We sell toys online, and this Christmas range needs a ready-to-fly camera quadcopter with lit guard rings round its propellers. It's for children from about ten and for parents who have never flown anything, indoors and in calm gardens. They want to see live pictures on a phone, ahead and straight down, and to change the light colours from the handset. Handset and USB charging lead come from elsewhere; our chargers are single-cell, so it has to run on one 3.7 V lithium cell. Plan on 100,000 a year, at a landed cost under $14 so that we can sell at $45.

It ships in our standard gift box, 200 mm square inside, and couriers throw boxes, so leave room for padding. Take-off mass should be 90 g. I want a good eight minutes of hovering on a charge, and it must still climb when the cell is down to 3.7 V. It should shrug off a landing at 1 m/s.

Returns kill our margin. They're mostly bent propellers, batteries forced in wrongly and "it flips over", which means somebody fitted the wrong propeller. So walls, curtains and the flat of a hand must stay off the blades, a parent must be able to change a propeller with a small screwdriver, and the battery should come out without tools and refuse to go in the wrong way.

## Design

## What the brief asks of the structure and the drive

The box is 200 mm square. I keep 10 mm of padding on each side, so the craft gets 180 mm.

At a first count the mass is 103 g, not 90 g: motors 12.5, pack 26, rings with cages and frames 32.5, shells and trim 16.5, the rest 15. I size everything for 103 g, or 0.25 N of lift per rotor in hover.

For the 1 m/s landing I take 6 N upward on one foot, about six times the craft's weight.

## Four rotors and a battery in 180 mm

| Choice | Taken | Alternative | Why it loses |
|---|---|---|---|
| Battery and rings | Rear rotors 13.6 mm higher, hull passing under their rings | All rings level, hull between them | Two 82 mm rings and a 25 mm hull need 189 mm, which halves the padding |
| Drive | 67 mm propeller, geared | 45 mm propeller straight on the motor | Ideal hover power goes with 1/diameter: 67/45 = 1.5 times as much |
| Motors | Brushed, one transistor each | Brushless | Each needs a three-phase driver, against the cost aim |
| Frame | Four separate rotor frames of one shape on a hull | One moulding 180 mm square | A large mould, and one broken arm scraps it all |

Rotor axes stand 98 mm apart, which leaves 16 mm between rings. The hull is 25 mm wide at the rear. Its deck is at 39.55 mm and the raised rings start at 40.8 mm, so it passes beneath. The price is that the craft rests 8 degrees nose up on its four feet, with short rear legs just clear of the floor to share a hard landing.

## Getting lift from a 7 mm motor

The propeller needs an estimated 2.3 mN·m in hover. The motor is held to 1.3 mN·m, so it can't drive the propeller directly. One spur stage of 11 on 36 teeth gives 1.3 × 3.27 × 0.9 = 3.8 mN·m at the rotor. Tooth force is 1.3 / 1.65 mm = 0.8 N. Whether moulded teeth of module 0.3 bear it at about 45,000 rpm isn't shown: root stress, heat and wear are to be worked out, then tried in a life run.

At 3.7 V I expect 34 g of lift per rotor. That is 136 g for a craft of 103 g, or 1.3 times its weight.

The motor stands beside the rotor shaft with its gears on top. The mesh is then 23 mm off the floor, away from carpet, and the can hangs in a slotted foot that lets air reach it. The shaft runs in two bronze bushes, and a head at its lower end takes the lift.

The pod cap is there to keep hair and fluff off the gears. Open over the pinion and 2.3 mm clear of the propeller's hub, it would let them in. So its roof covers the pinion and leaves a running gap of 0.5 mm round the hub. For that the motor's shaft stands out only 3 mm, and the pinion ends 0.45 mm under the roof. The blades pass about 0.9 mm above it.

## Holding a rotor by one arm

The foot lies 36 mm outside the arm's two ears, so a landing gives 6 × 36 = 216 N·mm. A third fixing 6.4 mm further in turns this into a couple: 216 / 6.4 = 34 N pressing down there, and 40 N pulling on the two ear screws. Each ear screw has 2.7 mm of full thread in the hull, behind its point: 20 N / (π × 1.4 × 2.7) = 1.7 MPa. On the ears alone, the lever would be half a 3.2 mm boss, and the pull 6 × (36 + 1.6) / 1.6 = 141 N.

The arm is a U-section, 4 mm wide near the pod and 8 mm under the ring. Its open side is the duct for the motor leads. Two thin struts carry the rest of the ring.

## Light, guards and marked propellers

Each ring has 46 blue and green LEDs, 5 mm apart, lying flat and shining up into a milky cover 4.2 mm above them. The cover snaps over its seat. A cage clips into the cover and stands about 7 mm above the propeller's hub. Blade tips clear the ring by 2.3 mm.

Clockwise blades have one pip and anticlockwise blades two, and the belly shows the same count beside each rotor. The pips only help someone who looks at them, so the gears' hubs differ too, at the price of a second gear mould: two flats for a clockwise propeller, three for an anticlockwise one. On the wrong gear the flats overlap by 0.4 mm, though only by 0.14 mm at the hub's chamfered rim, and there the propeller stops, 2.8 mm too high. Its screw then enters 5 - 0.9 - 2.8 = 1.3 mm, of which 1.1 mm is its point.

## A pack that only goes in one way

The cell is 950 mAh, 20 g. Flight time is 0.85 × 3.5 Wh / 21 W = 0.14 h. A 1,200 mAh cell would add about 5 g to a craft that is already too heavy; only the bars against fingers, in the check below, make it worth that.

Peak current is 4 × 2.8 A for the motors plus 0.7 A for lights and video, 11.9 A. The cell gives 14 A and the blade plug carries 15 A.

The cell sits in a welded case with 0.9 mm to swell. A pointed pin leads the blades in and bars a reversed plug. The latch is a tongue of the case, 13 × 1.1 mm: 3.5 N × 18.4 mm / 2.6 mm³ = 25 MPa at its root. ABS yields near 40 MPa, but the latch bends at every charge, so fatigue at the slots' ends still needs a sum and a cycling test.

## Materials and processes at 100,000 a year

| Pieces | Material | Process | What it asks of the shape |
|---|---|---|---|
| Lower and upper shell, rear legs | ABS | Injection moulding | Walls near 0.9 mm, draft; slides for battery tunnel and vents |
| Rotor frame, pod cap, pod foot (4 each) | ABS | Injection moulding | No slides: duct, socket and windows open downward |
| Front and rear cages (2 each) | ABS | Injection moulding | Openings above the barbs for the steel |
| Battery tray and lid | ABS | Injection moulding, welded | Flat seam |
| Top strip, power button, camera housing | ABS, coloured | Injection moulding | Slide for the housing's ears |
| Diffuser (4), propellers (2 + 2) | PP | Injection moulding | Ramped bead; blade edges 0.7 mm |
| Main gears (2 + 2) | Acetal | Injection moulding | Teeth and bore in one mould half |
| Pinion (4) | PA6 | Injection moulding | Same |
| Rotor shaft (4) | Stainless steel 304 | Cold heading | One head, round shank |
| Flight board | FR4 | Etched, reflowed | Surface-mounted parts on one side |
| Heat sink | Aluminium 1050 | Folded strip | Constant section |

Bought: motors, bushes, LED strips, two 720p cameras, WiFi video module, cell, plugs, switch, foam and 31 thread-forming screws, all 1.4 mm.

## Leads that are laid, not threaded

Motor pairs lie in the open duct under each arm, one lead above the other, and ribs pinch them there. The light's three leads cross over the arm. Each of these pairs and triples arrives with its plug on and clicks into the flight board, which lies level above the battery.

## Building it and opening it again

1. Press the bushes into the frame, put the shaft in from below and press the gear on: white for a clockwise propeller, blue for an anticlockwise one.
2. Snap on the cap, push the motor with its pinion up from below and screw on the foot.
3. Add the LED strip, cover, propeller and cage.
4. Fit the cameras and video module in the hull, then the four units, the board and the plugs.
5. Close the top with three screws from below, snap on the legs and slide in the pack.

A motor unplugs with the top off and comes out downward once its foot is removed.

## Check against the brief

- **Box, 200 mm:** met; 180 mm square, with 10 mm a side for padding. Whether that saves a thrown craft needs a drop test.
- **Mass, 90 g:** missed; about 103 g. Rings, cages and frames are the place to save. But 13 g is 40% of their 32.5 g: would you take a craft of about 112 g, which counts the finger bars and the larger cell below?
- **Eight minutes' hover:** 8.5 minutes by calculation as drawn; to be tested, and again with the finger bars and the larger cell.
- **Climb at 3.7 V:** 1.3 times the weight as drawn, and 136/112 = 1.2 times with the finger bars and the larger cell, before the bars hold back any air; to be tested.
- **Landing at 1 m/s:** 6 N per foot, against an estimated 20 N before anything yields; to be tested. But the two front feet touch first, and at 6 N each they take the craft's 0.05 J only over 0.05 / 12 = 4 mm or more. How far the arms give, and so the true force, must be calculated first.
- **Live pictures ahead and down, switchable colours:** provided for, with two cameras and two LED colours; the radio links are to be tested.
- **Walls, curtains, flat hands:** to be tested. Keeping fingers out: missed. Spokes and ribs are about 30 mm apart near the ring, so a finger can still get in, and more easily from below, where there are only the arm and two struts. Cage and underside need bars too close for a child's finger, at a spacing still to be worked out. Even at only 4 g they cut hover to 8.5 × (103/107)^1.5 = 8.0 minutes, and they hold back air too. So they need the 1,200 mAh cell in a longer case, whose room is to be checked: 8.5 × 1,200/950 × (103/112)^1.5 = 9.5 minutes, less what the held-back air costs.
- **Propeller change:** met at the rear, with a cage to unclip and one screw. A front one also needs the top off, three screws more for the same screwdriver; whether parents manage that is to be tried. The wrong propeller stops on the gear's flats, where its screw finds hardly any thread; how hard a push the flats bear is to be tested with parents.
- **Battery:** out without tools, met. Back to front, its 25 mm flange can't enter the 23.4 mm tunnel. Upside down, its lid's square edges jam in the tunnel's rounded lower corners about 10 mm in, well before the plug, but how hard a push they bear is to be tested.
- **Single-cell charging:** the pack is one 3.7 V cell, but your USB lead must fit its keyed blade socket: which plug does it have?
- **Cost, $14:** not costed; parts, moulds, assembly and freight must be priced before moulds are ordered. Brushed motors, one frame for all four corners and moulded gears serve it.

Other weak spots: a fall from a table onto a hard floor can bend or break an arm. Fine hair can still reach the gears through the 0.5 mm gap round the propeller's hub. Both stay open: the arm and its ears need a sum for that fall, and the cap a collar that shields the gap.

The model that follows has no finger bars, larger cell or cap collar yet. Before release they must be drawn and tried with a finger probe, the sums for mass, lift and hover redone, and the take-off mass agreed. The pod caps must be tried with loose hair, and the propellers in every wrong pairing.

design.py (build123d, millimetres) builds the pieces and their assembly, and ends with product, the parts list, where each made piece names the folder of its shop programs. Its other words: bodies: what moves as one, the first standing still; joins: how the copies of a body hold; joints: a tree, each at 0 in the pose drawn; stops: copies that meet at the end of a range; couples: gears, screws, belts and cables; followers: pushed along until they touch; cables: drawn only; order: each copy with the way it comes from, and how far; show: about six seconds of the product at work; limbs: a latch, tab or flap that bends as part of its piece; yearly: how many are made in a year; spec: the ratings, loads, sizes and flows of such a product; drives: what moves each axis; balances: it walks, flies, swims or balances. Part 1 of 3:

FILE: design.py
"""Toy camera quadcopter with four lit guard rings. The nose points to -y, the left side is +x."""

from functools import cache
from math import acos, atan2, cos, degrees, hypot, pi, radians, tan

from build123d import *


WALL, PLATE = 0.9, 1  # of shells and of flat covers
DRAFT = 0.7  # of ribs, bosses and pins
UP = (Align.CENTER, Align.CENTER, Align.MIN)
DOWN = (Align.CENTER, Align.CENTER, Align.MAX)
UNDER = Rot(180, 0, 0)
FAR, ABOVE = 80, 56  # reach of cutting bodies, and a height over the whole body

# Screws: thread-forming pan heads with a size 00 cross recess
SCREW_D, SCREW_HEAD, SCREW_HEAD_H = 1.4, 2.7, 1.16
SHORT_SCREW, LONG_SCREW = 5, 8
FRAME_SCREW, BOARD_SCREW = 6, 4  # these end above the battery
PILOT_D, CLEAR_D, WELL_D = 1.1, 1.6, 3.1
PILOT_DEPTH, FRAME_PILOT = 4.8, 4.3  # 0.5 or more past the tip
BOSS_D, EYE_OUT, SEAT_T = 3.2, 3.6, 1.1  # a boss, an eye, and the plastic under a sunk head
PEG_D, PEG_HOLE, PEG_L = 1.6, 1.8, 1.1  # locating pegs
SNAP_PLAY = 0.15  # behind a barb, so that it always drops in

# Rotors. A rotor's own +x points along its inner strut, toward the body.
ROTOR_AT, REAR_LIFT = 49, 13.6  # drawn level, as it hovers; on the floor it rests 8 degrees nose up
FRONT_TURN, REAR_TURN = 148, 199
ROTORS = {
    "front left": Location((ROTOR_AT, -ROTOR_AT, 0), FRONT_TURN),
    "front right": Location((-ROTOR_AT, -ROTOR_AT, 0), 180 - FRONT_TURN),
    "rear right": Location((-ROTOR_AT, ROTOR_AT, REAR_LIFT), 180 - REAR_TURN),
    "rear left": Location((ROTOR_AT, ROTOR_AT, REAR_LIFT), REAR_TURN),
}
FRONT, REAR = list(ROTORS.values())[:2], list(ROTORS.values())[2:]
SPOKES = (0, 120, 240)  # of a cage above, and of the struts below
RIBS = tuple(angle + 60 for angle in SPOKES)

# Guard ring
RING_IN, RING_OUT = 35.8, 41
RING_LOW, RING_TOP = 27.2, 34.5
DIFFUSER_WALL, RING_BEAD = 0.72, 0.45  # the diffuser snaps over its seat
SEAT_LOW, SEAT_TOP, SEAT_OUT = 28, 28.9, 40.2  # the flat ring under the diffuser
# The LEDs lie on the seat and shine up into the diffuser, 5 apart and 4.2 under its roof
LEDS, LED_PITCH, LED_R = 46, 7.5, 38.3
LED_STRIP_W, LED_STRIP_T = 3, 0.2

# Outer struts: (radius, height) along the upper and the lower edge
STRUT_TOP = [(12, 16.5), (22, 18.6), (30, 22.8), (RING_IN + 0.1, SEAT_LOW + 0.7)]
STRUT_LOW = [(12, 10.1), (23, 12.3), (32, 15.9), (37.6, 20.8), (39.6, SEAT_LOW + 0.3)]
STRUT_W = 1.3

# The spar is the inner strut: one beam from the pod through the ring into the body, where it ends in a tongue.
# Two ears and a third screw 6.4 further in hold it, so that they take its moment as a couple.
SPAR_TOP = [STRUT_TOP[0], (22, 18.7), (30, 23.5), (34, 27.4), (RING_IN, 29.9)]
SPAR_LOW = [STRUT_LOW[0], (23, 12.3), (31, 16.2), (36, 21), (38.2, 24.6)]
SPAR_HALF, NECK_HALF, TONGUE_HALF = 2.15, 4, 2.9
SPAR_FLARE = (26.5, 35)
LUG_LOW, TONGUE_LOW, TONGUE_TOP, TONGUE_END = 26.05, 29, 33.4, 51.5
TONGUE_RAMP = (44.3, 47)  # the motor's leads come out under it
EAR_LOW, EAR_TOP = 29.8, 32
EAR_R, EAR_SIDE, HEEL_R = 43.2, 4.6, 49.6
DECK_EDGE, DECK_EDGE_R = 38.4, 1  # where a rear spar crosses the hull's side
DUCT_W, DUCT_ROOF = 1.1, 1.1  # the motor's leads are laid in from below, one over the other
PINCH_AT, PINCH_GAP = (19, 28), 0.75  # ribs that grip them there
LIGHT_WAY = (2, 0.7)  # width and height of the way for the light's leads, over the spar

# Pod
POD_R, LOBE_R = 7.2, 5.6
POD_LOW, POD_SEAM, POD_TOP = 10, 16.6, 27
POD_DRAFT, CAP_EDGE, CAP_WALL = 1.5, 1.4, 0.95
HUB_OPENING = 7  # a running gap of 0.5 round the propeller's hub; the roof covers the pinion
BEAD_Z, BEAD_H, BEAD_W = 18.5, 0.25, 2.2  # two beads in the cap catch in windows of the spigot
POD_SCREWS = [(3.6, 5.6), (3.6, -5.6)]
SPIGOT_TOP, MOTOR_RIBS = 19.6, 13  # crush ribs centre the motor between these heights
LIP_D, LIP_T = 5, 0.9  # the motor goes in from below and stops on this lip
TUBE_D, TUBE_BORE, TUBE_LOW, TUBE_TOP = 4.9, 2.2, 11.6, 21.9
FOOT_PLATE = POD_LOW - PLATE
CUP_R, CUP_FLOOR = 5, 1.1
CUP_SLOT, CUP_SLOT_TOP, LEAD_SLOT = 1.5, 7.6, 1.9

# Drive
MODULE, PINION_TEETH, GEAR_TEETH = 0.3, 11, 36
SHIFT, BACKLASH = 0.2, 0.1  # the mesh stays free with the centres 0.1 close
CENTRES = MODULE * (PINION_TEETH + GEAR_TEETH) / 2
MOTOR_D, MOTOR_L, MOTOR_SHAFT, MOTOR_NOSE = 7, 20, 1, 3  # coreless motor 7 x 20
MOTOR_LOW, MOTOR_KNURL = 2, 1.05
MOTOR_TOP = MOTOR_LOW + MOTOR_L
PINION_LOW, PINION_TOP = 22.9, 25.6  # it ends under the cap's roof
TOOTH_LEAD = 0.45  # chamfer on the ends of the teeth that meet first
GEAR_LOW, GEAR_TOP, GEAR_RECESS = 23, 25, 4.1
ARBOR_D, ARBOR_FLATS, ARBOR_STEP, ARBOR_TOP = 3.8, 2.8, 27.9, 30.9  # the gear's hub, which carries the propeller
BUSH_BORE, BUSH_D, BUSH_L, BUSH_FLANGE, BUSH_FLANGE_H = 1.5, 3, 2, 4, 0.5  # sintered bush, bore H7
SHAFT_PLAY, SHAFT_HEAD, SHAFT_HEAD_H, SHAFT_TOP = 0.04, 2.6, 0.6, 26.2
SHAFT_D = BUSH_BORE - SHAFT_PLAY
SHAFT_KNURL = SHAFT_D - 0.05  # before knurling; its crests stay within the shaft's size, to pass the bushes
FLOAT = 0.15  # end float at each bush
GRIP = 0.1  # interference on the knurls
SEAT_GRIP = 0.07  # on crush ribs, which only centre: lip and foot shut the motor in, and the shaft's head and the gear the bushes

# Propeller; BLADE has rows of (radius, width ahead, width behind, blade angle)
HUB_D, HUB_LOW, HUB_SEAT, HUB_TOP = 6, 25.4, 31.8, 33
BLADES, BLADE_Z, BLADE_CAMBER = 3, 30.7, 0.04
BLADE_EDGE, BLADE_THICK = 0.7, 0.95  # the edges are as thick as the melt needs
BLADE = [(2, 1.5, 1.5, 38), (6, 2.3, 2.4, 37), (11, 2.9, 3.9, 32), (16, 3.4, 5.8, 28.5), (21, 4, 6.4, 25),
         (26, 4.2, 5.5, 21.5), (29.5, 3.6, 4.3, 19.5), (32, 2.4, 2.8, 18), (33.5, 0.9, 1.1, 18)]
ANTICLOCKWISE, CLOCKWISE = 1, -1  # seen from above
HANDS = (CLOCKWISE, ANTICLOCKWISE) * 2  # of the rotors in turn
BLADE_PHASE = (50, 100, 100, 90)  # whole teeth of the gear
PIPS = {CLOCKWISE: 1, ANTICLOCKWISE: 2}  # on each blade, and on the hull beside the rotor that takes it
FLATS = {CLOCKWISE: 2, ANTICLOCKWISE: 3}  # on the gear's hub, which so refuses the other propeller
PIP_D, PIP_H, PIP_PITCH = 0.9, 0.3, 1.8

# Cages; CAGE_LINE is the (radius, height) of the middle of a spoke
CAGE_Z, CAGE_HUB = 40.8, 4.2
HOOP_R, HOOP_D = 23, 1.2
RIB_D, RIB_TIP, PAD_R = 1.1, 19.5, 37.5
SPOKE_T, SPOKE_ROOT, SPOKE_WAIST = 1.3, 2.6, 1.1
FOOT_IN, FOOT_ANGLE = 37.9, 18
CAGE_LINE = [(18, CAGE_Z), (HOOP_R, 40.7), (29, 39.9), (33.7, 38.2), (36.7, 36), (FOOT_IN, RING_TOP)]
CAGE_TOP = CAGE_Z + SPOKE_T / 2
# The barbs face inward: a pull on the cage draws them in further, and a push on its hub spreads them into their slots
CLIP_R, CLIP_T, CLIP_L, CLIP_W, CLIP_ANGLE = 37.3, 1, 2.3, 2.4, 11
CLIP_BARB, CLIP_CATCH = 0.5, RING_TOP - DIFFUSER_WALL - SNAP_PLAY
RIB_PEG = 1.2  # under each rib's pad

# Upper shell. The crown is one arc through three (y, z).
# WING has rows of (y, half width at the crown, half width at the rim, height of the rim).
SHELL_WALL = 0.92
CROWN = [(-56, 42.7), (0, 51.2), (62, 54.5)]
WING = [(-56, 59.5, 62.5, 41.5), (-48, 50, 54.2, 41.5), (-40, 39.8, 46.2, 41.5), (-31, 29.3, 37, 41.5),
        (-22, 19.5, 28, 42.3), (-15, 13.7, 22, 43.3), (-8, 11.1, 18, 44.2), (0, 10, 15.9, 45),
        (10, 9.1, 14.5, 45.8), (20, 8.3, 13.4, 46.7), (30, 7.5, 12.2, 47.8), (40, 6.7, 10.2, 48.2),
        (50, 5.7, 8.9, 48.2), (60, 4.8, 8.3, 48.2), (70, 3.8, 7.7, 48.2)]
RIM_LAND, FLANK_BLEND, ARM_BLEND = 0.6, 1.5, 0.65
TAIL_BREAK, TAIL_END, TAIL_R, TAIL_BLEND = 61.5, 68.5, 5, 7
GROOVE_W, GROOVE_DEPTH = 0.7, 0.2
ARM_APEX, ARM_SWEEP, ARM_Z = -19.6, 35.5, 45  # the arms' front walls, as a V at that height
ARM_LEAN, ARM_TIP, ARM_TIP_R = 4, 48.8, 4.9
ARM_WEB = [(16.2, RING_TOP + 0.1), (16.8, 38.4), (18.6, 40.7), (23, 41.7)]  # (x, z) where an arm comes down on its ring
CREASE_Y, NOSE_Y = -24.7, -48.2
NOSE_Z, NOSE_LOW, NOSE_HALF = 34, 31.5, 6.2
NOSE_CHEEK = (10.8, -30, 34.7)
LAND_FROM, LAND_TOP = (8.2, -39), RING_TOP + 0.3  # each cheek runs out in a land that meets the front ring
STRIP_HALF, STRIP_END, STRIP_GAP = 5.3, 31, 0.3
STRIP_SUNK, STRIP_PEGS = 0.9, (6, -16)
BUTTON_Y, BUTTON_D, BUTTON_TOP = 20.3, 8, 53.8
# The button's flange lies in a well under the strip; the switch ends its stroke, and the well's floor, further down, only takes a blow
BUTTON_TRAVEL, BUTTON_FLOAT, BUTTON_SPARE = 0.9, 0.3, 0.2
BUTTON_FLANGE, BUTTON_STEM, FLANGE_LOW = 9.9, 2, 50.6
WELL_FLOOR, WELL_WALL = FLANGE_LOW - BUTTON_TRAVEL - BUTTON_SPARE, 1.2
SHELF_FROM, SHELF_TO, SHELF_R, SHELF_T = 25, 43, 39.4, 1.2  # the tail's flanks run out over the rear rings
SHELF_LOW = RING_TOP + REAR_LIFT + 0.1
RIM_RIBS = [(0, 14.3), (20, 12.05), (50, 6.8)]  # (y, x) of ribs that locate the shell inside the hull's rim

# Lower shell. BOW and BAY have rows of (y, half width at the bottom, at the chine, at the rim, height of the bottom).
CHINE, BILGE_R, TAIL_BILGE = 39.55, 2.2, 1.4
BOW = [(-41, 7.4, 8.4, 8.7, 21), (-39, 7.8, 8.9, 9.2, 21), (-35, 8.9, 10.2, 10.5, 21), (-29, 11.4, 12.6, 13, 21),
       (-23, 14.4, 15.7, 16.4, 21.4), (-17, 14.6, 16, 17.2, 22.8), (-10, 13.2, 14.6, 17.2, 24.1),
       (-3, 12.2, 12.7, 16, 24.4), (1, 12.1, 12.4, 15.4, 24.4), (3, 12.1, 12.35, 15.1, 24.4)]
BAY = [BOW[-1], (22.5, 12.1, 12.35, 12.8, 24.4), (52.5, 12.4, 12.65, 12.8, 24.1)]
TAIL = [(41.4, 7.85, 37.9), (52, 7.85, 37.9), (59, 7.7, 42), (65, 6.8, 45), (68, 4, 46)]  # (y, half width, bottom)
DECK_Y, DECK_LOW, STERN_Y = BAY[1][0], 38.35, 52  # the deck over the battery
SIDE_FROM, SIDE_TO = -25, 29.5  # where the side reaches up to the upper shell
VENTS, VENT_Y, VENT_Z = 4, 14.2, 35
VENT_PITCH, VENT_RISE = 3, 0.35
VENT_L, VENT_W, VENT_SLANT = 7.4, 1.1, 40
TAIL_SCREW, TAIL_SEAT, HEEL_SEAT = (0, 59), 46.2, 27.7
RIB_T, BEAM_Y, BEAM_TOP = 1, 28.7, 46.6  # ribs tie the bosses of the spars to each other and to the sides
# Slots in the belly let air in on both faces of the video module: (y, length, the x of each)
INTAKES = [(-25.8, 4, (-3.3, -1.1, 1.1, 3.3)), (-33, 4.6, (-5.7, 5.7)), (-38.5, 2.8, (-2.2, 0, 2.2))]
HULL_PIPS = (8, -14, 34)  # x, and y at the front and at the rear

# Rear legs
LEG_Y, LEG_W, LEG_T, LEG_TIP = 44.8, 5, 2.2, 3.8
LEG_KNEE, LEG_HALF, LEG_LOW = 14.3, 16.3, 13.2
LEG_EYE_IN, LEG_EYE_H, LEG_WALL = 9.4, 4.4, 1.1
LEG_HOOK, LEG_BARB, SADDLE_T = 33, 0.8, 1.6
KEEL = BAY[2][4]

# Cameras
HOUSING_FRONT, HOUSING_BACK, HOUSING_WALL = -46.3, BOW[0][0], 1.1
BAR_HALF, BAR_H, BAR_Z, BROW_HALF = 10.6, 6.2, 23.9, 7.6
LENS_Z, LENS_D, EYE_D = 25.8, 4.4, 3.8
UPPER_EYE = (5.2, 28.6)
CAMERA_W, CAMERA_L = 6.5, 3.4
CAMERA_SCREW, CAMERA_EAR, CAMERA_EAR_T = (5.1, -37.6), 29.2, 1.2  # the ears run into the housing's roof
BELLY_Y, BELLY_Z = -32.6, BOW[0][4] + WALL + 0.2  # the second camera looks down
POCKET_TOP = 24
# The video module stands upright in two grooves, with air on both faces and a heat sink on its can
VIDEO_Y, VIDEO_LOW, VIDEO_W, VIDEO_L, VIDEO_T = -29, 26.3, 14, 14.5, 0.8
VIDEO_Z, CAN_H, CAN_EDGE, GROOVE_TOP = VIDEO_LOW + VIDEO_L / 2, 1.5, 0.4, 33
FLAT_SOCKETS = (4, -2)  # of the two cameras, above its middle
FINS, FIN_T, FIN_PITCH, FIN_H, FIN_L = 6, 0.2, 2.2, 4.5, 12

# Battery pack
PACK_FRONT, PACK_REAR, PACK_LOW, PACK_TOP = -18, 53.5, 25.4, 38.25
PACK_HALF, PACK_DRAFT, LID_T = 11.2, 1, 1.05
PACK_Y, PACK_L, PACK_SEAM = (PACK_FRONT + PACK_REAR) / 2, PACK_REAR - PACK_FRONT, PACK_TOP - LID_T
CELL_T, CELL_W, CELL_L = 10, 20, 50  # the case is 10.9 high inside, for the pouch to swell
CELL_Y, CELL_BOARD = -12.9, 4
# The latch is a tongue of the tray's floor, behind the wall that shuts the cell in.
# Its barbs catch 0.8 deep; a thumb lifts them clear with about 3.5 N, at 25 MPa in the root, and pulls on the lip.
LATCH_ROOT, LATCH_BARB, LATCH_END = 38.6, 49.8, 57
LATCH_W, LATCH_T, LATCH_SLOT, LATCH_PAD, LATCH_LIP, LATCH_TURN = 13, 1.1, 1, 1.6, 2, 6.4
BARB_X, BARB_W, BARB_L, BARB_H = 4.5, 3, 2.8, 1.1
LATCH_STOP = PACK_LOW + LATCH_PAD + 2.05
FLANGE_HALF, RAIL_PLAY = 12.5, 0.06  # the flange stops on the stern; rails on the lid take up the play under the deck
SOCKET_W, SOCKET_L, SOCKET_LOW, SOCKET_FACE = 8, 4.6, 31.8, PACK_FRONT - 0.6
CONTACT_PITCH, CONTACT_Z, CONTACT_L, PLUG_GAP = 4, 34.9, 3, 0.4
KEY_D, KEY_Z, SENSE_Z = 1.4, 33.1, 36  # a pointed pin leads the blades in and bars a reversed charger; the thermistor's pole
PLUG_W, PLUG_T, PLUG_LOW, PLUG_HELD = 6.8, 2, 31.8, 37  # its back slides into two grooves of the hull
PLUG_Y = SOCKET_FACE - PLUG_GAP - 2

# Flight board
BOARD_Z, BOARD_T = 41.8, 0.8
BOARD_TOP = BOARD_Z + BOARD_T
BOARD_SIDE = [(4.3, -22.6), (4.3, -18.4), (14.7, -18.4), (14.7, -12), (11.2, -4), (11.2, 27.8)]  # the leads rise beside its tongue
BOARD_CORNER, BOARD_HOLE = 1, 1.7
BOARD_SCREWS = [(13, -14), (-13, -14), (8, 25.2), (-8, 25.2)]
POWER_PIN_Y, POWER_PIN_HOLE = -20.6, 1.4
AERIAL_PAD, AERIAL_HOLE = (-5.2, -4.4), 0.7
BAROMETER, FOAM_W, FOAM_H = (6.3, 0.6), 4.4, 2.5
SWITCH_BODY, SWITCH_H = 1.6, 2.5  # Panasonic EVQP2: it makes at 0.7 and is solid at 0.9
PLUG_PITCH, PLUG_FRONT, WIRE_H = 1.2, -2.2, 1.1  # Molex Pico-EZmate; the wires leave toward -y
MOTOR_POLES, LIGHT_POLES, VIDEO_POLES = 2, 3, 4
MOTOR_SOCKETS = dict(zip(ROTORS, [(8.9, -14.8, 0), (-8.9, -14.8, 0), (-8.6, 19.9, 180), (8.6, 19.9, 180)]))  # (x, y, turn)
LIGHT_SOCKETS = dict(zip(ROTORS, [(3.3, -8.8, 0), (-3.3, -8.8, 0), (-3.3, 13.9, 180), (3.3, 13.9, 180)]))
VIDEO_SOCKET = (0, -14.8, 0)


def both(x, y):
    return [(x, y), (-x, y)]


def ear(rotor, side):
    """Where a screw of that rotor's spar stands, in plan: in an ear, or with side 0 in the tongue's heel."""
    at = (rotor * Pos(EAR_R if side else HEEL_R, side * EAR_SIDE)).position
    return at.X, at.Y


FRONT_EARS = [ear(rotor, side) for rotor in FRONT for side in (1, -1)]
FRONT_HEELS = [ear(rotor, 0) for rotor in FRONT]  # the shell's front screws pass through these
REAR_EARS = [ear(rotor, side) for rotor in REAR for side in (1, -1, 0)]


def post(d, low, top, draft=DRAFT, at=(0, 0)):
    """A round boss or pin, d across at top; it widens toward low, which may be the higher end."""
    height = abs(top - low)
    plane = Plane((*at, low), z_dir=(0, 0, 1 if top > low else -1))
    if not draft:
        return Solid.make_cylinder(d / 2, height, plane)
    return Solid.make_cone(d / 2 + height * tan(radians(draft)), d / 2, height, plane)


def pilot(mouth, end, at):
    """A drafted hole for a thread-forming screw, of its size halfway down."""
    draft = 0.55
    return post(PILOT_D - abs(end - mouth) * tan(radians(draft)), mouth, end, draft, at)


def rounded(solid, radius, end):
    """The solid with its lowest (0) or highest (-1) edges rounded."""
    return solid.fillet(radius, solid.edges().group_by(Axis.Z)[end])


def round_corners(sketch, corners):
    """Fillets the vertex nearest each (point, radius) of a sketch being built."""
    for corner, radius in corners:
        fillet(sketch.vertices().sort_by_distance((*corner, 0))[0], radius)


def lead_in(d, z, way, at=(0, 0), size=0.25):
    """The chamfer at the mouth of a bore that runs from z toward way."""
    return Solid.make_cone(d / 2 + size, d / 2 - size, 2 * size, Plane((*at, z), z_dir=(0, 0, way)))


def peg(root, tip, at=(0, 0), d=PEG_D):
    pin = post(d, root, tip, 0, at)
    return pin.chamfer(0.3, None, pin.edges().group_by(Axis.Z)[-1 if tip > root else 0])


def drawn_out(curve, corners, radius=0):
    """A curve at x = -FAR, rounded at its end, closed through corners of (y, z) and drawn out to the other side."""
    rest = Wire.make_polygon([curve @ 1, *[(-FAR, y, z) for y, z in corners], curve @ 0], close=False)
    side = Face(Wire([curve, *rest.edges()]))
    if radius:
        side = side.fillet_2d(radius, side.vertices().sort_by_distance(curve @ 1)[:1])
    return Solid.extrude(side, (2 * FAR, 0, 0))


def across(points):
    """A polygon of (y, z), drawn out to both sides."""
    return Solid.extrude(Face(Wire.make_polygon([(-FAR, y, z) for y, z in points])), (2 * FAR, 0, 0))


# ---------------------------------------------------------------- rotor units


def pod_outline(wide, narrow):
    """Two circles of those diameters, on the rotor's axis and on the motor's."""
    with BuildSketch() as outline:
        Circle(wide / 2)
        with Locations((CENTRES, 0)):
            Circle(narrow / 2)
    return outline.sketch


def pod_body(low, top, inset=0.0):
    """The two lobes, widest at the seam."""
    radius = lambda r, z: r - inset - abs(z - POD_SEAM) * tan(radians(POD_DRAFT))
    with BuildPart() as body:
        for x, r in ((0, POD_R), (CENTRES, LOBE_R)):
            with Locations((x, 0, low)):
                Cone(radius(r, low), radius(r, top), top - low, align=UP, rotation=(0, 0, 180 * bool(x)))
    return body.part


def cap_windows():
    """In the spigot, over the outer struts; fingers of the core reach up to them through the floor."""
    with BuildPart() as windows:
        with BuildSketch(Plane.XY.offset(BEAD_Z + 0.1)):
            with PolarLocations(POD_R - CAP_WALL, 2, SPOKES[1], 2 * SPOKES[1]):
                Rectangle(1.5, BEAD_W + 0.4, align=(Align.MAX, Align.CENTER))
        extrude(amount=POD_LOW - 1 - BEAD_Z, taper=-0.5)
    return windows.part


def strut():
    """A deep, thin plate between two curves, along +x; it is widest at the ring."""
    root = POD_R - WALL / 2
    with BuildPart() as plate:
        with BuildSketch(Plane.XZ):
            with BuildLine():
                Spline(*STRUT_TOP, tangents=[(1, 0), (1, 1.2)])
                Line(STRUT_TOP[-1], STRUT_LOW[-1])
                Spline(*STRUT_LOW, tangents=[(1, 0), (0.15, 1)])
                Polyline(STRUT_LOW[0], (root, STRUT_LOW[0][1]), (root, STRUT_TOP[0][1]), STRUT_TOP[0])
            make_face()
        extrude(amount=STRUT_W, both=True)
        with BuildSketch(Plane.YZ):
            with Locations((0, SEAT_TOP)):
                Trapezoid(STRUT_W, SEAT_TOP, 90 - 0.55, rotation=180, align=(Align.CENTER, Align.MIN))
        extrude(amount=RING_OUT, mode=Mode.INTERSECT)
    return plate.part


def spar_plan():
    """Narrow at the pod, wide under the ring; the tongue is pointed, so that the two rear ones meet in the middle."""
    side = [(CENTRES, SPAR_HALF), (SPAR_FLARE[0], SPAR_HALF), (SPAR_FLARE[1], NECK_HALF), (RING_OUT - 0.1, NECK_HALF),
            (RING_OUT + 1, TONGUE_HALF), (TONGUE_END - 0.8, TONGUE_HALF), (TONGUE_END, 0.6)]
    with BuildSketch() as plan:
        Polygon(*[(x, -y) for x, y in side], *side[::-1], align=None)
        round_corners(plan, [((x, way * y), radius) for (x, y), radius in zip(side[1:3], (30, 12)) for way in (1, -1)])
    return plan.sketch


def deck_edge():
    """Room for the hull's side and deck under a rear spar, left or right; it leaves a fillet in the spar's corner."""
    with BuildPart() as room:
        with BuildSketch(Plane.XZ) as section:
            Polygon((0, LUG_LOW), (-0.15, LUG_LOW - 8), (20, LUG_LOW - 8), (20, LUG_LOW), align=None)
            round_corners(section, [((0, LUG_LOW), DECK_EDGE_R)])
        extrude(amount=3 * NECK_HALF, both=True)
    return [Location((DECK_EDGE, 0, 0), way * (REAR_TURN - 180)) * room.part for way in (1, -1)]


def boss_slot(floor, mouth, start):
    """A tapered slot that runs out of the tongue's end; it guides a boss onto the heel."""
    with BuildPart() as slot:
        with BuildSketch(Plane.XY.offset(floor)):
            with Locations((start - BOSS_D / 2 - 0.05, 0)):
                SlotOverall(20, BOSS_D + 0.1, align=(Align.MIN, Align.CENTER))
        extrude(amount=mouth - floor, taper=-8)
    return slot.part


def spar():
    widest = (SEAT_LOW + SEAT_TOP) / 2
    ramp, rise = TONGUE_RAMP, (TONGUE_LOW - LUG_LOW) / (TONGUE_RAMP[1] - TONGUE_RAMP[0])
    plan = Plane.XY.offset(widest) * spar_plan()
    with BuildPart() as beam:
        extrude(plan, amount=TONGUE_TOP - widest, taper=0.6)
        extrude(plan, amount=POD_LOW - widest, taper=0.55)
        with BuildSketch(Plane.XZ) as side:
            with BuildLine():
                Spline(*SPAR_TOP, tangents=[(1, 0), (1, 1.45)])
                Polyline(SPAR_TOP[-1], (RING_IN + 1.45, EAR_TOP), (RING_OUT + 0.2, EAR_TOP), (RING_OUT + 2, TONGUE_TOP), (FAR, TONGUE_TOP),
                         (FAR, TONGUE_LOW), (ramp[1], TONGUE_LOW), (ramp[0] - (LUG_LOW - SPAR_LOW[-1][1]) / rise, SPAR_LOW[-1][1]), SPAR_LOW[-1])
                Spline(*SPAR_LOW, tangents=[(1, 0), (0.5, 1)])
                Polyline(SPAR_LOW[0], (0, SPAR_LOW[0][1]), (0, SPAR_TOP[0][1]), SPAR_TOP[0])
            make_face()
            round_corners(side, [((RING_IN + 1.45, EAR_TOP), 1.5)])
        extrude(amount=2 * NECK_HALF, both=True, mode=Mode.INTERSECT)
        with BuildSketch(Plane.XY.offset(EAR_LOW)):
            with Locations((EAR_R, 0)):
                SlotCenterToCenter(2 * EAR_SIDE, EYE_OUT, rotation=90)
        extrude(amount=EAR_TOP - EAR_LOW)
        add([*deck_edge(), boss_slot(EAR_LOW, TONGUE_LOW - 0.5, HEEL_R), boss_slot(EAR_TOP, TONGUE_TOP + 0.5, RING_OUT)], mode=Mode.SUBTRACT)
        with Locations((HEEL_R, 0, EAR_LOW), *[(EAR_R, way * EAR_SIDE, EAR_LOW) for way in (1, -1)]):
            Cylinder(CLEAR_D / 2, EAR_TOP - EAR_LOW, align=UP, mode=Mode.SUBTRACT)
    return beam.part


def motor_bore():
    """The motor's way in from below, and the pinion's through the lip."""
    motor = (CENTRES, 0)
    return post(MOTOR_D + 0.05, POD_LOW, MOTOR_TOP, 0.5, motor) + post(LIP_D, MOTOR_TOP, MOTOR_TOP + LIP_T, 0, motor)


@cache
def make_rotor_frame():
    motor = (CENTRES, 0)
    floor = POD_SEAM - WALL / 2
    with BuildPart() as frame:
        # base of the pod, struts, spar and the ring's seat
        add(pod_body(POD_LOW, POD_SEAM))
        add([post(BOSS_D, POD_SEAM - 0.1, POD_LOW, at=at) for at in POD_SCREWS])
        add([spar(), *[strut().rotate(Axis.Z, angle) for angle in SPOKES[1:]]])
        with BuildSketch(Plane.XZ) as seat:
            with Locations((-RING_IN, SEAT_LOW)):
                Rectangle(SEAT_OUT - RING_IN, SEAT_TOP - SEAT_LOW, align=(Align.MAX, Align.MIN))
            chamfer(seat.vertices().sort_by_distance((-SEAT_OUT, SEAT_LOW, 0))[0], RING_BEAD)
        revolve(axis=Axis.Z)

        # spigot for the cap; a crescent cores it from above, and another the base from below
        add(pod_body(POD_SEAM, SPIGOT_TOP, CAP_WALL - 0.02))
        upper = post(2 * (POD_R - CAP_WALL - PLATE) - 0.3, SPIGOT_TOP, POD_SEAM)
        upper -= post(MOTOR_D + 2 * WALL, POD_SEAM, SPIGOT_TOP, at=motor)
        lower = post(2 * (POD_R - WALL) - 0.5, POD_LOW, POD_SEAM - WALL)
        lower -= post(MOTOR_D + 2 * PLATE, POD_SEAM, POD_LOW - 1, at=motor)
        lower -= [post(BOSS_D, POD_SEAM, POD_LOW - 1, at=at) for at in POD_SCREWS]
        add([upper, lower], mode=Mode.SUBTRACT)

        # shaft tube with its two bush seats, tied to the motor's socket
        add([post(TUBE_D, floor, TUBE_TOP), post(TUBE_D, floor, TUBE_LOW)])
        for end in (SPIGOT_TOP, TUBE_LOW):
            with BuildSketch(Plane.XY.offset(floor)):
                with Locations((TUBE_D / 2, 0)):
                    Rectangle(2.4, 3.6)
            extrude(amount=end - floor, taper=DRAFT)
        for end, way in ((TUBE_LOW, 1), (TUBE_TOP, -1)):
            with BuildSketch(Plane.XY.offset(end)):
                Circle(BUSH_D / 2 + 0.05)
                with PolarLocations((BUSH_D - SEAT_GRIP) / 2 + 0.4, 8):
                    Circle(0.4, mode=Mode.SUBTRACT)  # crush ribs
            extrude(amount=way * (BUSH_L + 0.2), mode=Mode.SUBTRACT)
            add(lead_in(BUSH_D, end, way), mode=Mode.SUBTRACT)
            add(post(TUBE_BORE, end, POD_SEAM - 0.3), mode=Mode.SUBTRACT)

        # the motor's socket, whose collar is open toward the gear
        with BuildSketch(Plane.XY.offset(SPIGOT_TOP)):
            with Locations(motor):
                Circle(LOBE_R - CAP_WALL - 0.1)
                Rectangle(2 * LOBE_R, 2 * LOBE_R, align=(Align.MIN, Align.CENTER), mode=Mode.INTERSECT)
        extrude(amount=MOTOR_TOP + LIP_T - SPIGOT_TOP, taper=POD_DRAFT)
        add([motor_bore(), lead_in(MOTOR_D + 0.25, POD_LOW, 1, motor)], mode=Mode.SUBTRACT)
        crush = rounded(post(0.8, MOTOR_RIBS, SPIGOT_TOP, 0), 0.35, 0)
        with Locations(motor), PolarLocations((MOTOR_D - SEAT_GRIP) / 2 + 0.4, 6, 30):
            add(crush)

        # pilots for the foot, the cap's windows and the leads' duct
        add([pilot(POD_LOW, POD_LOW + PILOT_DEPTH, at) for at in POD_SCREWS], mode=Mode.SUBTRACT)
        add([cap_windows(), duct()], mode=Mode.SUBTRACT)
    return frame.part


def duct():
    """The channel for the motor's leads, open all along the underside of the spar."""
    start, knee = CENTRES + MOTOR_D / 2 + PLATE, RING_IN + 1.7
    roof = [(r + 0.2 * k, z - DUCT_ROOF) for k, (r, z) in enumerate(SPAR_TOP)]
    with BuildPart() as channel:
        with BuildSketch(Plane.XZ):
            with BuildLine():
                Spline(*roof, tangents=[(1, 0), (1, 1.3)])
                Polyline(roof[-1], (knee, EAR_LOW), (HEEL_R, EAR_LOW), (HEEL_R, POD_LOW - 1), (start, POD_LOW - 1),
                         (start + 0.1, roof[0][1]), roof[0])
            make_face()
        extrude(amount=DUCT_W, both=True)
        with BuildSketch(Plane.YZ):
            with Locations((0, EAR_TOP)):
                Trapezoid(DUCT_W + 2 * EAR_TOP * tan(radians(0.5)), EAR_TOP, 90 + 0.5, rotation=180, align=(Align.CENTER, Align.MIN))
        extrude(amount=TONGUE_END, mode=Mode.INTERSECT)
        add([post(1, SEAT_TOP, POD_LOW - 1, 0.5, (r, side * (PINCH_GAP + 1.15) / 2)) for r in PINCH_AT for side in (1, -1)], mode=Mode.SUBTRACT)
    return channel.part


def diffuser_notches():
    """For the spar, which clocks the ring, and for the light's leads over it."""
    middle = (RING_IN + RING_OUT) / 2
    with BuildPart() as notches:
        for x, width, top in ((middle - 4, 2 * NECK_HALF + 0.3, SPAR_TOP[-1][1] + 1.3), (middle, 2 * NECK_HALF + 0.3, EAR_TOP + 0.05),
                              (middle, LIGHT_WAY[0], EAR_TOP + LIGHT_WAY[1])):
            with BuildSketch(Plane((x, 0, top))):
                Rectangle(4, width, align=(Align.MIN, Align.CENTER))
            extrude(amount=RING_LOW - 1 - top, taper=-DRAFT)
    return notches.part


def clip_angles(spokes):
    return [angle + way * CLIP_ANGLE for angle in spokes for way in (1, -1)]


def make_diffuser():
    """Its bead has 45 degree ramps on both sides, so that it strips from the core and clicks over the seat."""
    wall, inside, bead = DIFFUSER_WALL, RING_OUT - DIFFUSER_WALL, SEAT_OUT - RING_BEAD
    catch = SEAT_LOW - SNAP_PLAY / 2
    with BuildPart() as diffuser:
        with BuildSketch(Plane.XZ) as section:
            # the lower outer edge is the parting and stays square
            Polygon((RING_IN, SEAT_TOP), (RING_IN + wall, SEAT_TOP), (RING_IN + wall + 0.06, RING_TOP - wall),
                    (inside - 0.1, RING_TOP - wall), (inside, catch + inside - bead), (bead, catch),
                    (bead, RING_LOW + inside - bead), (inside, RING_LOW), (RING_OUT + 0.01, RING_LOW),
                    (RING_OUT - 0.1, RING_TOP), (RING_IN + 0.06, RING_TOP), align=None)
            round_corners(section, [((RING_OUT, RING_TOP), 1.9), ((inside, RING_TOP - wall), 1.1), ((RING_IN, RING_TOP), 0.9)])
        revolve(axis=Axis.Z)
        # slots for the cage's clips and holes for its pegs
        with BuildSketch(Plane.XY.offset(RING_TOP)):
            for angle in clip_angles(SPOKES):
                with PolarLocations(CLIP_R - 0.02, 1, angle):
                    Rectangle(CLIP_T + CLIP_BARB + 0.1, CLIP_W + 0.4, align=(Align.MIN, Align.CENTER))
            with PolarLocations(PAD_R, len(RIBS), RIBS[0]):
                Circle(RIB_PEG / 2 + 0.1)
        extrude(amount=-2 * wall, mode=Mode.SUBTRACT)
        add(diffuser_notches(), mode=Mode.SUBTRACT)
    return diffuser.part


def make_led_strip():
    """A flat ring, open at the spar."""
    span = LEDS * LED_PITCH
    with BuildPart() as strip:
        with BuildSketch(Plane.XZ.rotated((0, 0, 180 - span / 2))):
            with Locations((LED_R, SEAT_TOP)):
                Rectangle(LED_STRIP_W, LED_STRIP_T, align=(Align.CENTER, Align.MIN))
        revolve(axis=Axis.Z, revolution_arc=span)
        with Locations((0, 0, SEAT_TOP + LED_STRIP_T)), PolarLocations(LED_R, LEDS, 180 - (span - LED_PITCH) / 2, span):
            Box(1.5, 1.6, 0.5, align=UP)
    return strip.part


def make_pod_cap():
    with BuildPart() as cap:
        for inset, edge, mode in ((0, CAP_EDGE, Mode.ADD), (CAP_WALL, CAP_EDGE - CAP_WALL, Mode.SUBTRACT)):
            top = POD_TOP - inset
            shrunk = inset + (top - POD_SEAM) * tan(radians(POD_DRAFT))
            for x, r in ((0, POD_R), (CENTRES, LOBE_R)):
                lobe = post(2 * (r - shrunk), POD_SEAM, top, POD_DRAFT).rotate(Axis.Z, 180 * bool(x))
                add(Pos(x, 0) * rounded(lobe, edge, -1), mode=mode)
        with BuildSketch(Plane.XY.offset(POD_TOP)):
            Circle(HUB_OPENING / 2)
        extrude(amount=-2 * WALL, mode=Mode.SUBTRACT)
        # beads with a ramp on each side, which strip from the core
        inside = POD_R - CAP_WALL - (BEAD_Z - POD_SEAM) * tan(radians(POD_DRAFT))
        for angle in SPOKES[1:]:
            with BuildSketch(Plane.XZ.rotated((0, 0, angle - degrees(BEAD_W / 2 / inside)))):
                Polygon((inside + 0.1, BEAD_Z + 0.1), (inside - BEAD_H, BEAD_Z - BEAD_H), (inside - BEAD_H, BEAD_Z - 0.6),
                        (inside + 0.1, BEAD_Z - 1.2), align=None)
            revolve(axis=Axis.Z, revolution_arc=degrees(BEAD_W / inside))
    return cap.part


def make_pod_foot():
    motor = (CENTRES, 0)
    with BuildPart() as foot:
        with BuildSketch(Plane.XY.offset(FOOT_PLATE)):
            add(pod_outline(2 * POD_R - 0.4, 2 * LOBE_R - 0.4))
            with Locations(*POD_SCREWS):
                Circle(EYE_OUT / 2)
                Circle(CLEAR_D / 2, mode=Mode.SUBTRACT)
        extrude(amount=PLATE)
        add(rounded(post(2 * CUP_R - 0.4, FOOT_PLATE, 0, 1.3, motor), 2.2, 0))
        add(rounded(post(2 * (CUP_R - PLATE) - 0.4, POD_LOW, CUP_FLOOR, 1.3, motor), 1, 0), mode=Mode.SUBTRACT)
        # ledges under the motor
        with Locations((*motor, MOTOR_LOW)), PolarLocations(3.1, 3, 90, 270):
            Box(1.6, 1.1, MOTOR_LOW - CUP_FLOOR + 0.1, align=DOWN)
        add(cup_slots(), mode=Mode.SUBTRACT)
    return foot.part


def cup_slots():
    """Four cooling slots, and a fifth, open to the top, for the leads."""
    with BuildPart() as slots:
        for angle, width, top in [*[(angle, CUP_SLOT, CUP_SLOT_TOP) for angle in range(45, 360, 90)], (0, LEAD_SLOT, POD_LOW + 1)]:
            with BuildSketch(Plane((CENTRES, 0, -1)).rotated((0, 0, angle))):
                with Locations((CUP_R, 0)):
                    Rectangle(3.4, width)
            extrude(amount=top + 1, taper=0.6)
    return slots.part


def gear_outline(teeth, shift, phase):
    """Involute teeth at 20 degrees; phase is the angle of the first tooth."""
    pitch, pressure = MODULE * teeth / 2, radians(20)
    base, tip, root = pitch * cos(pressure), pitch + MODULE * (0.95 + shift), pitch - MODULE * (1.35 - shift)
    involute = lambda r: tan(acos(min(base / r, 1))) - acos(min(base / r, 1))
    thickness = MODULE * (pi / 2 + 2 * shift * tan(pressure)) - BACKLASH / 2
    half = lambda r: thickness / (2 * pitch) + involute(pitch) - involute(r)
    start = max(base, root)
    flank = [start, (start + tip) / 2, tip]
    with BuildSketch() as outline:
        with BuildLine():
            for k in range(teeth):
                at = lambda r, side, k=k: Vector(r, 0).rotate(Axis.Z, phase + 360 * k / teeth + side * degrees(half(r)))
                for side in (-1, 1):
                    ThreePointArc(*[at(r, side) for r in flank])
                    if start > root:
                        Line(at(root, side), at(start, side))
                Line(at(tip, -1), at(tip, 1))
                Line(at(root, 1), at(root, -1, k + 1))
        make_face()
    return outline.sketch


def tooth_ends(teeth, shift, end, way):
    """The section of a wheel's blank, as (radius, z): flat at that end as far as the roots, then chamfered toward way."""
    root = MODULE * (teeth / 2 - 1.35 + shift)
    return [(0, end), (root, end), (root + 2.5 * MODULE, end + way * TOOTH_LEAD)]


def blank(ends, far):
    """The solid that such a section sweeps, closed at the height far."""
    with BuildPart() as body:
        with BuildSketch(Plane.XZ):
            Polygon(*ends, (ends[-1][0], far), (0, far), align=None)
        revolve(axis=Axis.Z)
    return body.part


def make_pinion():
    """It is pressed on until the shaft's end meets the step in its bore."""
    bore = MOTOR_KNURL - GRIP
    with BuildPart() as pinion:
        with BuildSketch(Plane.XY.offset(PINION_LOW)):
            add(gear_outline(PINION_TEETH, SHIFT, 0))  # a gap faces the gear
        extrude(amount=PINION_TOP - PINION_LOW)
        add(blank(tooth_ends(PINION_TEETH, SHIFT, PINION_TOP, -1), PINION_LOW), mode=Mode.INTERSECT)
        add([post(bore, PINION_LOW, MOTOR_TOP + MOTOR_NOSE, 0), lead_in(bore, PINION_LOW, 1, size=0.15),
             post(0.6, PINION_LOW, PINION_TOP, 0)], mode=Mode.SUBTRACT)
    return pinion.part


def main_gear(hand):
    """The gear for a propeller of that hand; only the flats on its hub differ."""
    low = TUBE_TOP + BUSH_FLANGE_H + FLOAT
    with BuildPart() as gear:
        with BuildSketch(Plane.XY.offset(GEAR_LOW)):
            add(gear_outline(GEAR_TEETH, -SHIFT, 0))
        extrude(amount=GEAR_TOP - GEAR_LOW)
        add(blank(tooth_ends(GEAR_TEETH, -SHIFT, GEAR_LOW, 1), GEAR_TOP), mode=Mode.INTERSECT)
        add(post(2 * GEAR_RECESS, GEAR_LOW, GEAR_TOP - PLATE, 0), mode=Mode.SUBTRACT)  # cored from below
        add([post(ARBOR_D, low, GEAR_TOP, 0), post(ARBOR_D - 0.12, GEAR_TOP, ARBOR_TOP)])
        chamfer(gear.edges().group_by(Axis.Z)[-1], 0.25)
        with Locations((0, 0, ARBOR_STEP)), PolarLocations(ARBOR_FLATS / 2 + 1, FLATS[hand], 90):
            Box(2, ARBOR_D, 4, align=UP, mode=Mode.SUBTRACT)
        bore = SHAFT_KNURL - GRIP
        add([post(bore, low, SHAFT_TOP, 0), lead_in(bore, low, 1), post(PILOT_D, SHAFT_TOP, ARBOR_TOP, 0)], mode=Mode.SUBTRACT)
    return gear.part


def make_clockwise_gear():
    return main_gear(CLOCKWISE)


def make_anticlockwise_gear():
    return main_gear(ANTICLOCKWISE)


SHAFT_UNDER = TUBE_LOW - BUSH_FLANGE_H - FLOAT
SHAFT_END = SHAFT_UNDER - SHAFT_HEAD_H
SHAFT_PROFILE = [(0, SHAFT_END), (SHAFT_HEAD / 2 - 0.15, SHAFT_END), (SHAFT_HEAD / 2, SHAFT_END + 0.15),
                 (SHAFT_HEAD / 2, SHAFT_UNDER), (SHAFT_D / 2, SHAFT_UNDER), (SHAFT_D / 2, GEAR_LOW - 0.45),
                 (SHAFT_KNURL / 2, GEAR_LOW - 0.3), (SHAFT_KNURL / 2, SHAFT_TOP - 0.3), (SHAFT_KNURL / 2 - 0.15, SHAFT_TOP), (0, SHAFT_TOP)]


def make_rotor_shaft():
    with BuildPart() as shaft:
        with BuildSketch(Plane.XZ):
            Polygon(*SHAFT_PROFILE, align=None)
        revolve(axis=Axis.Z)
    return shaft.part


def make_bush():
    with BuildPart() as bush:
        Cylinder(BUSH_FLANGE / 2, BUSH_FLANGE_H, align=UP)
        Cylinder(BUSH_D / 2, BUSH_L, align=DOWN)
        chamfer(bush.edges().group_by(Axis.Z)[0], 0.2)
        Hole(BUSH_BORE / 2)
    return bush.part


def make_motor_can():
    with BuildPart() as can:
        Cylinder(MOTOR_D / 2, MOTOR_L, align=DOWN)
        fillet(can.edges().group_by(Axis.Z)[-1], 0.4)
        Cylinder(1.25, 0.5, align=UP)  # front bearing
        with Locations((0, 0, -MOTOR_L)):
            Cylinder(MOTOR_D / 2 - 0.5, 0.4, align=UP, mode=Mode.SUBTRACT)  # the brush cap lies inside the rim
        with Locations((0, 0, 0.5)):
            Hole(MOTOR_SHAFT / 2 + 0.03, MOTOR_L - 1.5)
    return can.part


def make_motor_shaft():
    with BuildPart() as shaft:
        with Locations((0, 0, MOTOR_NOSE)):
            Cylinder(MOTOR_SHAFT / 2, MOTOR_NOSE + MOTOR_L - 3, align=DOWN)
        chamfer(shaft.edges().group_by(Axis.Z)[-1], 0.1)
        with Locations((0, 0, MOTOR_NOSE - 0.3)), PolarLocations(MOTOR_KNURL / 2 - 0.08, 12):
            Cylinder(0.08, MOTOR_NOSE - 1.5, align=DOWN)  # straight knurl
    return shaft.part


def blade_section(row, hand):
    """A cambered section through trailing edge, middle and leading edge."""
    r, ahead, behind, angle = row
    stations = [(-behind, 0, BLADE_EDGE), ((ahead - behind) / 2, BLADE_CAMBER * (ahead + behind), BLADE_THICK), (ahead, 0, BLADE_EDGE)]
    upper, lower = ([Vector(r, hand * y, BLADE_Z + y * tan(radians(angle)) + lift + way * thick / 2 / cos(radians(angle)))
                     for y, lift, thick in stations] for way in (1, -1))
    return Wire([Edge.make_spline(upper), Edge.make_line(upper[2], lower[2]),
                 Edge.make_spline(lower[::-1]), Edge.make_line(lower[0], upper[0])])

def propeller(hand):
    """Three blades on a hub; it lifts when it turns the way of hand."""
    r = HUB_D / 2
    with BuildPart() as prop:
        with BuildSketch(Plane.XZ.rotated((0, 0, 180 / BLADES))):
            Polygon((0, HUB_LOW), (r - 0.06, HUB_LOW), (r, BLADE_Z), (r - 0.03, HUB_TOP - 0.4), (r - 0.4, HUB_TOP), (0, HUB_TOP), align=None)
        revolve(axis=Axis.Z)
        with PolarLocations(0, BLADES):
            add(Solid.make_loft([blade_section(row, hand) for row in BLADE]))
            add([rounded(post(PIP_D, BLADE_Z + 0.2, BLADE_Z + BLADE_THICK + PIP_H, 0, (BLADE[1][0] + k * PIP_PITCH, 0)), 0.2, -1)
                 for k in range(PIPS[hand])])
        # the bore, whose flats take the torque and fit only the gear of the same hand
        with BuildSketch(Plane.XY.offset(ARBOR_TOP)):
            Circle(ARBOR_D / 2 + 0.03)
            with PolarLocations(ARBOR_FLATS / 2 + 1.05, FLATS[hand], 90):
                Rectangle(2, HUB_D, mode=Mode.SUBTRACT)
        extrude(amount=ARBOR_STEP + 0.1 - ARBOR_TOP, mode=Mode.SUBTRACT)
        add([post(ARBOR_D + 0.15, HUB_LOW, ARBOR_STEP + 0.2, 0), lead_in(ARBOR_D + 0.15, HUB_LOW, 1)], mode=Mode.SUBTRACT)
        with Locations((0, 0, HUB_TOP)):
            CounterBoreHole(CLEAR_D / 2, WELL_D / 2, HUB_TOP - HUB_SEAT, HUB_TOP - ARBOR_STEP)
    return prop.part


def make_clockwise_propeller():
    return propeller(CLOCKWISE)


def make_anticlockwise_propeller():
    return propeller(ANTICLOCKWISE)


def cage_curve(lift=0.0):
    """The middle line of spokes and ribs in the XZ plane, or a line lift above it."""
    line = Edge.make_spline([(r, 0, z) for r, z in CAGE_LINE], [(1, 0, 0), (0.45, 0, -1)])
    if not lift:
        return line
    points = [line @ (k / 6) + (line % (k / 6)).rotate(Axis.Y, -90) * lift * (1 + 0.5 * (k == 6)) for k in range(7)]
    points[-1] = Vector(points[-1].X, 0, RING_TOP)
    return Edge.make_spline(points, [(1, 0, 0), (0.45, 0, -1)])


def spoke_outline():
    """A tapering spoke along +x, which flares into its foot."""
    tip = Vector(FOOT_IN, 0).rotate(Axis.Z, FOOT_ANGLE)
    with BuildSketch() as outline:
        with BuildLine():
            edge = Line((0, SPOKE_ROOT), (32, SPOKE_WAIST))
            flare = Vector(FOOT_IN - 1.7, 0).rotate(Axis.Z, 5.5)
            Spline(edge @ 1, flare, tip, tangents=[edge % 1, Vector(0.25, 1).rotate(Axis.Z, FOOT_ANGLE)])
            Polyline(tip, Vector(RING_OUT, 0).rotate(Axis.Z, FOOT_ANGLE), (RING_OUT + 1, 0), (0, 0), edge @ 0)
        make_face()
        mirror(about=Plane.XZ)
    return outline.sketch


def clip_fingers(spokes):
    """The way of the steel that forms each barb's catch from above."""
    finger = Solid.make_box(1.2, CLIP_W + 0.2, 4, Plane((CLIP_R - 1.2, -CLIP_W / 2 - 0.1, CLIP_CATCH)))
    return [finger.rotate(Axis.Z, angle) for angle in clip_angles(spokes)]


def cage(spokes):
    upper, lower = cage_curve(SPOKE_T / 2), cage_curve(-SPOKE_T / 2)
    middle = Wire.make_polygon([upper @ 0, (0, 0, CAGE_TOP), (0, 0, CAGE_TOP - SPOKE_T), lower @ 0], close=False)
    dome = Face(Wire([upper, lower, Edge.make_line(upper @ 1, lower @ 1), *middle.edges()]))
    line = cage_curve()
    path = line.trim((RIB_TIP - CAGE_LINE[0][0]) / line.length, 0.975)
    with BuildPart() as guard:
        # spokes, cut from a dome
        add(Solid.revolve(dome, 360, Axis.Z).rotate(Axis.Z, 60))
        with BuildSketch(Plane.XY.offset(RING_TOP - 1)):
            Circle(CAGE_HUB)
            for angle in spokes:
                add(spoke_outline(), rotation=angle)
        extrude(amount=10, mode=Mode.INTERSECT)

        # the hoop, and three ribs that stand on pads
        with Locations((0, 0, CAGE_LINE[1][1])):
            Torus(HOOP_R, HOOP_D / 2, rotation=(0, 0, 30))
        rib = Solid.sweep(Face(Wire.make_circle(RIB_D / 2, Plane(path @ 0, z_dir=path % 0))), path)
        rib = rib.fillet(0.3, rib.edges().filter_by(lambda edge: edge.center().X < RIB_TIP + 1))
        with PolarLocations(0, len(RIBS), RIBS[0]):
            add([rib, rounded(post(2, RING_TOP, RING_TOP + 1.2, 5, (PAD_R, 0)), 0.5, -1), peg(RING_TOP, RING_TOP - CLIP_L, (PAD_R, 0), RIB_PEG)])

        # two clips under the foot of each spoke
        back, tip, barb = CLIP_R + CLIP_T, RING_TOP - CLIP_L, CLIP_R - CLIP_BARB
        for angle in clip_angles(spokes):
            with BuildSketch(Plane.XZ.rotated((0, 0, angle))):
                Polygon((back, RING_TOP), (back, tip), (CLIP_R + 0.2, tip), (barb, CLIP_CATCH - 0.3), (barb, CLIP_CATCH),
                        (CLIP_R, CLIP_CATCH), (CLIP_R, RING_TOP), align=None)
            extrude(amount=CLIP_W / 2, both=True)
        add(clip_fingers(spokes), mode=Mode.SUBTRACT)
    return guard.part


def make_rear_cage():
    with BuildPart() as guard:
        add(cage(SPOKES))
        with Locations((0, 0, CAGE_TOP)):
            Hole(0.6, 0.3)  # dimple
    return guard.part


def make_front_cage():
    """The body's arm takes the place of the inner spoke, and sits on a peg."""
    with BuildPart() as guard:
        add(cage(SPOKES[1:]))
        add(peg(CAGE_TOP, CAGE_TOP + PEG_L))
    return guard.part


# ---------------------------------------------------------------- upper shell


CROWN_ARC = Edge.make_three_point_arc(*[(0, y, z) for y, z in CROWN])


def crown_z(y):
    centre = CROWN_ARC.arc_center
    return centre.Z + (CROWN_ARC.radius ** 2 - (y - centre.Y) ** 2) ** 0.5


def below_rim(lift=0.0):
    """All that lies under the seam between the two shells."""
    seam = Edge.make_spline([(-FAR, y, z + lift) for y, _, _, z in WING], [(0, 1, 0), (0, 1, 0)])
    return drawn_out(seam, [(FAR + 20, (seam @ 1).Z), (FAR + 20, 0), (-FAR, 0), (-FAR, (seam @ 0).Z)])


@cache
def crown(depth):
    """All that lies under the crown and ahead of the tail's slope, depth further in."""
    front, rear = CROWN[0][0] - 2, TAIL_END + 2
    arc = Edge.make_three_point_arc(*[(-FAR, y, crown_z(y) - depth) for y in (front, 0, TAIL_BREAK - 0.3 * depth)])
    return drawn_out(arc, [(rear - 0.7 * depth, WING[-1][3] + 0.1 - 0.8 * depth), (rear, 20), (front, 20)], TAIL_BLEND - depth)


NOSE_SLOPE = (crown_z(CREASE_Y) - NOSE_Z) / (CREASE_Y - NOSE_Y)


def nose_z(y, depth=0.0):
    return NOSE_Z + (y - NOSE_Y) * NOSE_SLOPE - depth * hypot(1, NOSE_SLOPE)


@cache
def spine(depth):
    """All that lies under both the crown and the nose's slope."""
    front = NOSE_Y + depth
    top = nose_z(0, depth)
    return crown(depth) & across([(front - 0.1, 25), (front, nose_z(front, depth)), (0, top), (FAR, top), (FAR, 25)])


def vee(inset):
    """All that lies ahead of the two arms, inset into their front walls."""
    def level(z):
        apex = ARM_APEX + (inset + (z - ARM_Z) * tan(radians(ARM_LEAN))) / cos(radians(ARM_SWEEP))
        return Wire.make_polygon([(0, apex, z), *[(x, apex - FAR * tan(radians(ARM_SWEEP)), z) for x in (-FAR, FAR)]])
    return Solid.make_loft([level(NOSE_LOW - 3), level(60)], ruled=True)


def arm_web():
    """The arms' front walls below the rim, as seen from the front."""
    with BuildPart() as web:
        with BuildSketch(Plane.XZ):
            with BuildLine():
                Spline(*ARM_WEB)
                Polyline(ARM_WEB[-1], (ARM_WEB[-1][0], 43), (0, 43), (0, ARM_WEB[0][1]), ARM_WEB[0])
            make_face()
            mirror(about=Plane.YZ)
        extrude(amount=FAR, dir=(0, -1, 0))
    return web.part


def wing_outline(inset):
    """The plan that rounds the tail and the arms' tips."""
    tail = WING[-2][2] - 0.2
    with BuildSketch() as plan:
        Polygon((0, -FAR), (FAR, -FAR), (FAR, 50), (tail + 3 - inset, 50), (tail - 0.9 - inset, TAIL_END - inset),
                (0, TAIL_END - inset), align=None)
        round_corners(plan, [((tail, TAIL_END), TAIL_R - inset)])
        with Locations(Location((ARM_TIP, -ARM_TIP), -40)):
            Rectangle(30, 30, align=(Align.MIN, Align.CENTER), mode=Mode.SUBTRACT)
            Circle(ARM_TIP_R - inset)
        mirror(about=Plane.YZ)
    return plan.sketch


def wing_section(k, inset):
    """A flat crown between two sloping flanks, which end in an upright land at the rim."""
    y, top, low, z = WING[k]
    before, after = WING[max(k - 1, 0)], WING[min(k + 1, len(WING) - 1)]
    sweep, knee = (after[2] - before[2]) / (after[0] - before[0]), z + RIM_LAND
    lean = (low - top) / max(crown_z(y) - knee, 1.5)
    flank = lambda height: (low - lean * (height - knee) - inset * hypot(1, sweep, lean), height)
    if inset > RIM_LAND:
        side = [flank(z - 1), flank(crown_z(y) + 0.5)]
    else:
        side = [(low - inset * hypot(1, sweep) + 0.03, z - 1), flank(knee), flank(crown_z(y) + 0.5)]
    return Wire.make_polygon([(x, y, z) for x, z in side] + [(-x, y, z) for x, z in side[::-1]])


@cache
def wing(inset):
    """Spine and arms in one loft; the outer one has its edges blended."""
    tips = [Vector(x, y, crown_z(y)) for x, y in both(ARM_TIP, -ARM_TIP)]
    with BuildPart() as body:
        crown_edges = lambda: body.faces().filter_by(GeomType.CYLINDER).sort_by(SortBy.AREA)[-1].edges()
        add(Solid.make_loft([wing_section(k, inset) for k in range(len(WING))]))
        add(crown(1.2 * inset), mode=Mode.INTERSECT)  # thicker than the flanks, for its groove
        add(vee(inset), mode=Mode.SUBTRACT)
        if not inset:
            fillet(crown_edges().filter_by(lambda edge: -ROTOR_AT < edge.center().Y < CREASE_Y), ARM_BLEND)
            fillet(crown_edges().sort_by(SortBy.LENGTH)[-2:], FLANK_BLEND)
        extrude(wing_outline(inset), amount=FAR, dir=(0, 0, 1), mode=Mode.INTERSECT)
        if not inset:
            fillet([crown_edges().sort_by_distance(tip + Vector(tip.X, tip.Y, 0) * 0.08)[0] for tip in tips], ARM_BLEND)
    return body.part


@cache
def nose(inset, depth, low):
    """The wedge between the arms, with its two sloping cheeks."""
    tip, cheek = Vector(NOSE_HALF, NOSE_Y, NOSE_Z), Vector(NOSE_CHEEK)
    crease = Vector(NOSE_HALF, CREASE_Y, crown_z(CREASE_Y))
    normal = (cheek - tip).cross(crease - tip).normalized()
    spread = (cheek.X - tip.X) / (cheek.Y - tip.Y)
    with BuildPart() as wedge:
        with BuildSketch(Plane.XY.offset(low)):
            with Locations((0, NOSE_Y - 1)):
                Trapezoid(2 * (NOSE_HALF + 32 * spread + 0.1 - inset), 33, 90 - degrees(atan2(spread, 1)),
                          rotation=180, align=(Align.CENTER, Align.MAX))
        extrude(amount=20, taper=1)
        add(spine(depth), mode=Mode.INTERSECT)
        for side in (1, -1):
            at, way = tip - normal * inset, normal
            split(bisect_by=Plane((side * at.X, at.Y, at.Z), z_dir=(side * way.X, way.Y, way.Z)), keep=Keep.BOTTOM)
    return wedge.part


def strip_plan(more):
    with BuildSketch() as plan:
        with Locations((0, STRIP_END - STRIP_HALF)):
            Circle(STRIP_HALF + more)
            Rectangle(2 * (STRIP_HALF + more), FAR, align=(Align.CENTER, Align.MAX))
    return Solid.extrude(plan.face(), (0, 0, FAR))


def tongue_room(rotor, top):
    """Room for a spar's tongue and, higher up, for its ears."""
    with BuildPart() as room:
        for low, half in ((LUG_LOW - 0.15, TONGUE_HALF + 0.15), (EAR_LOW, EAR_SIDE + EYE_OUT / 2 + 0.2)):
            with BuildSketch(Plane.XY.offset(low)):
                with Locations((RING_OUT, 0)):
                    Rectangle(8.6, 2 * half)
            extrude(amount=top - low, taper=-DRAFT)
    return rotor * room.part


SHELL_BOSSES = [(at, EAR_TOP) for at in FRONT_HEELS] + [(TAIL_SCREW, TAIL_SEAT + SEAT_T)]
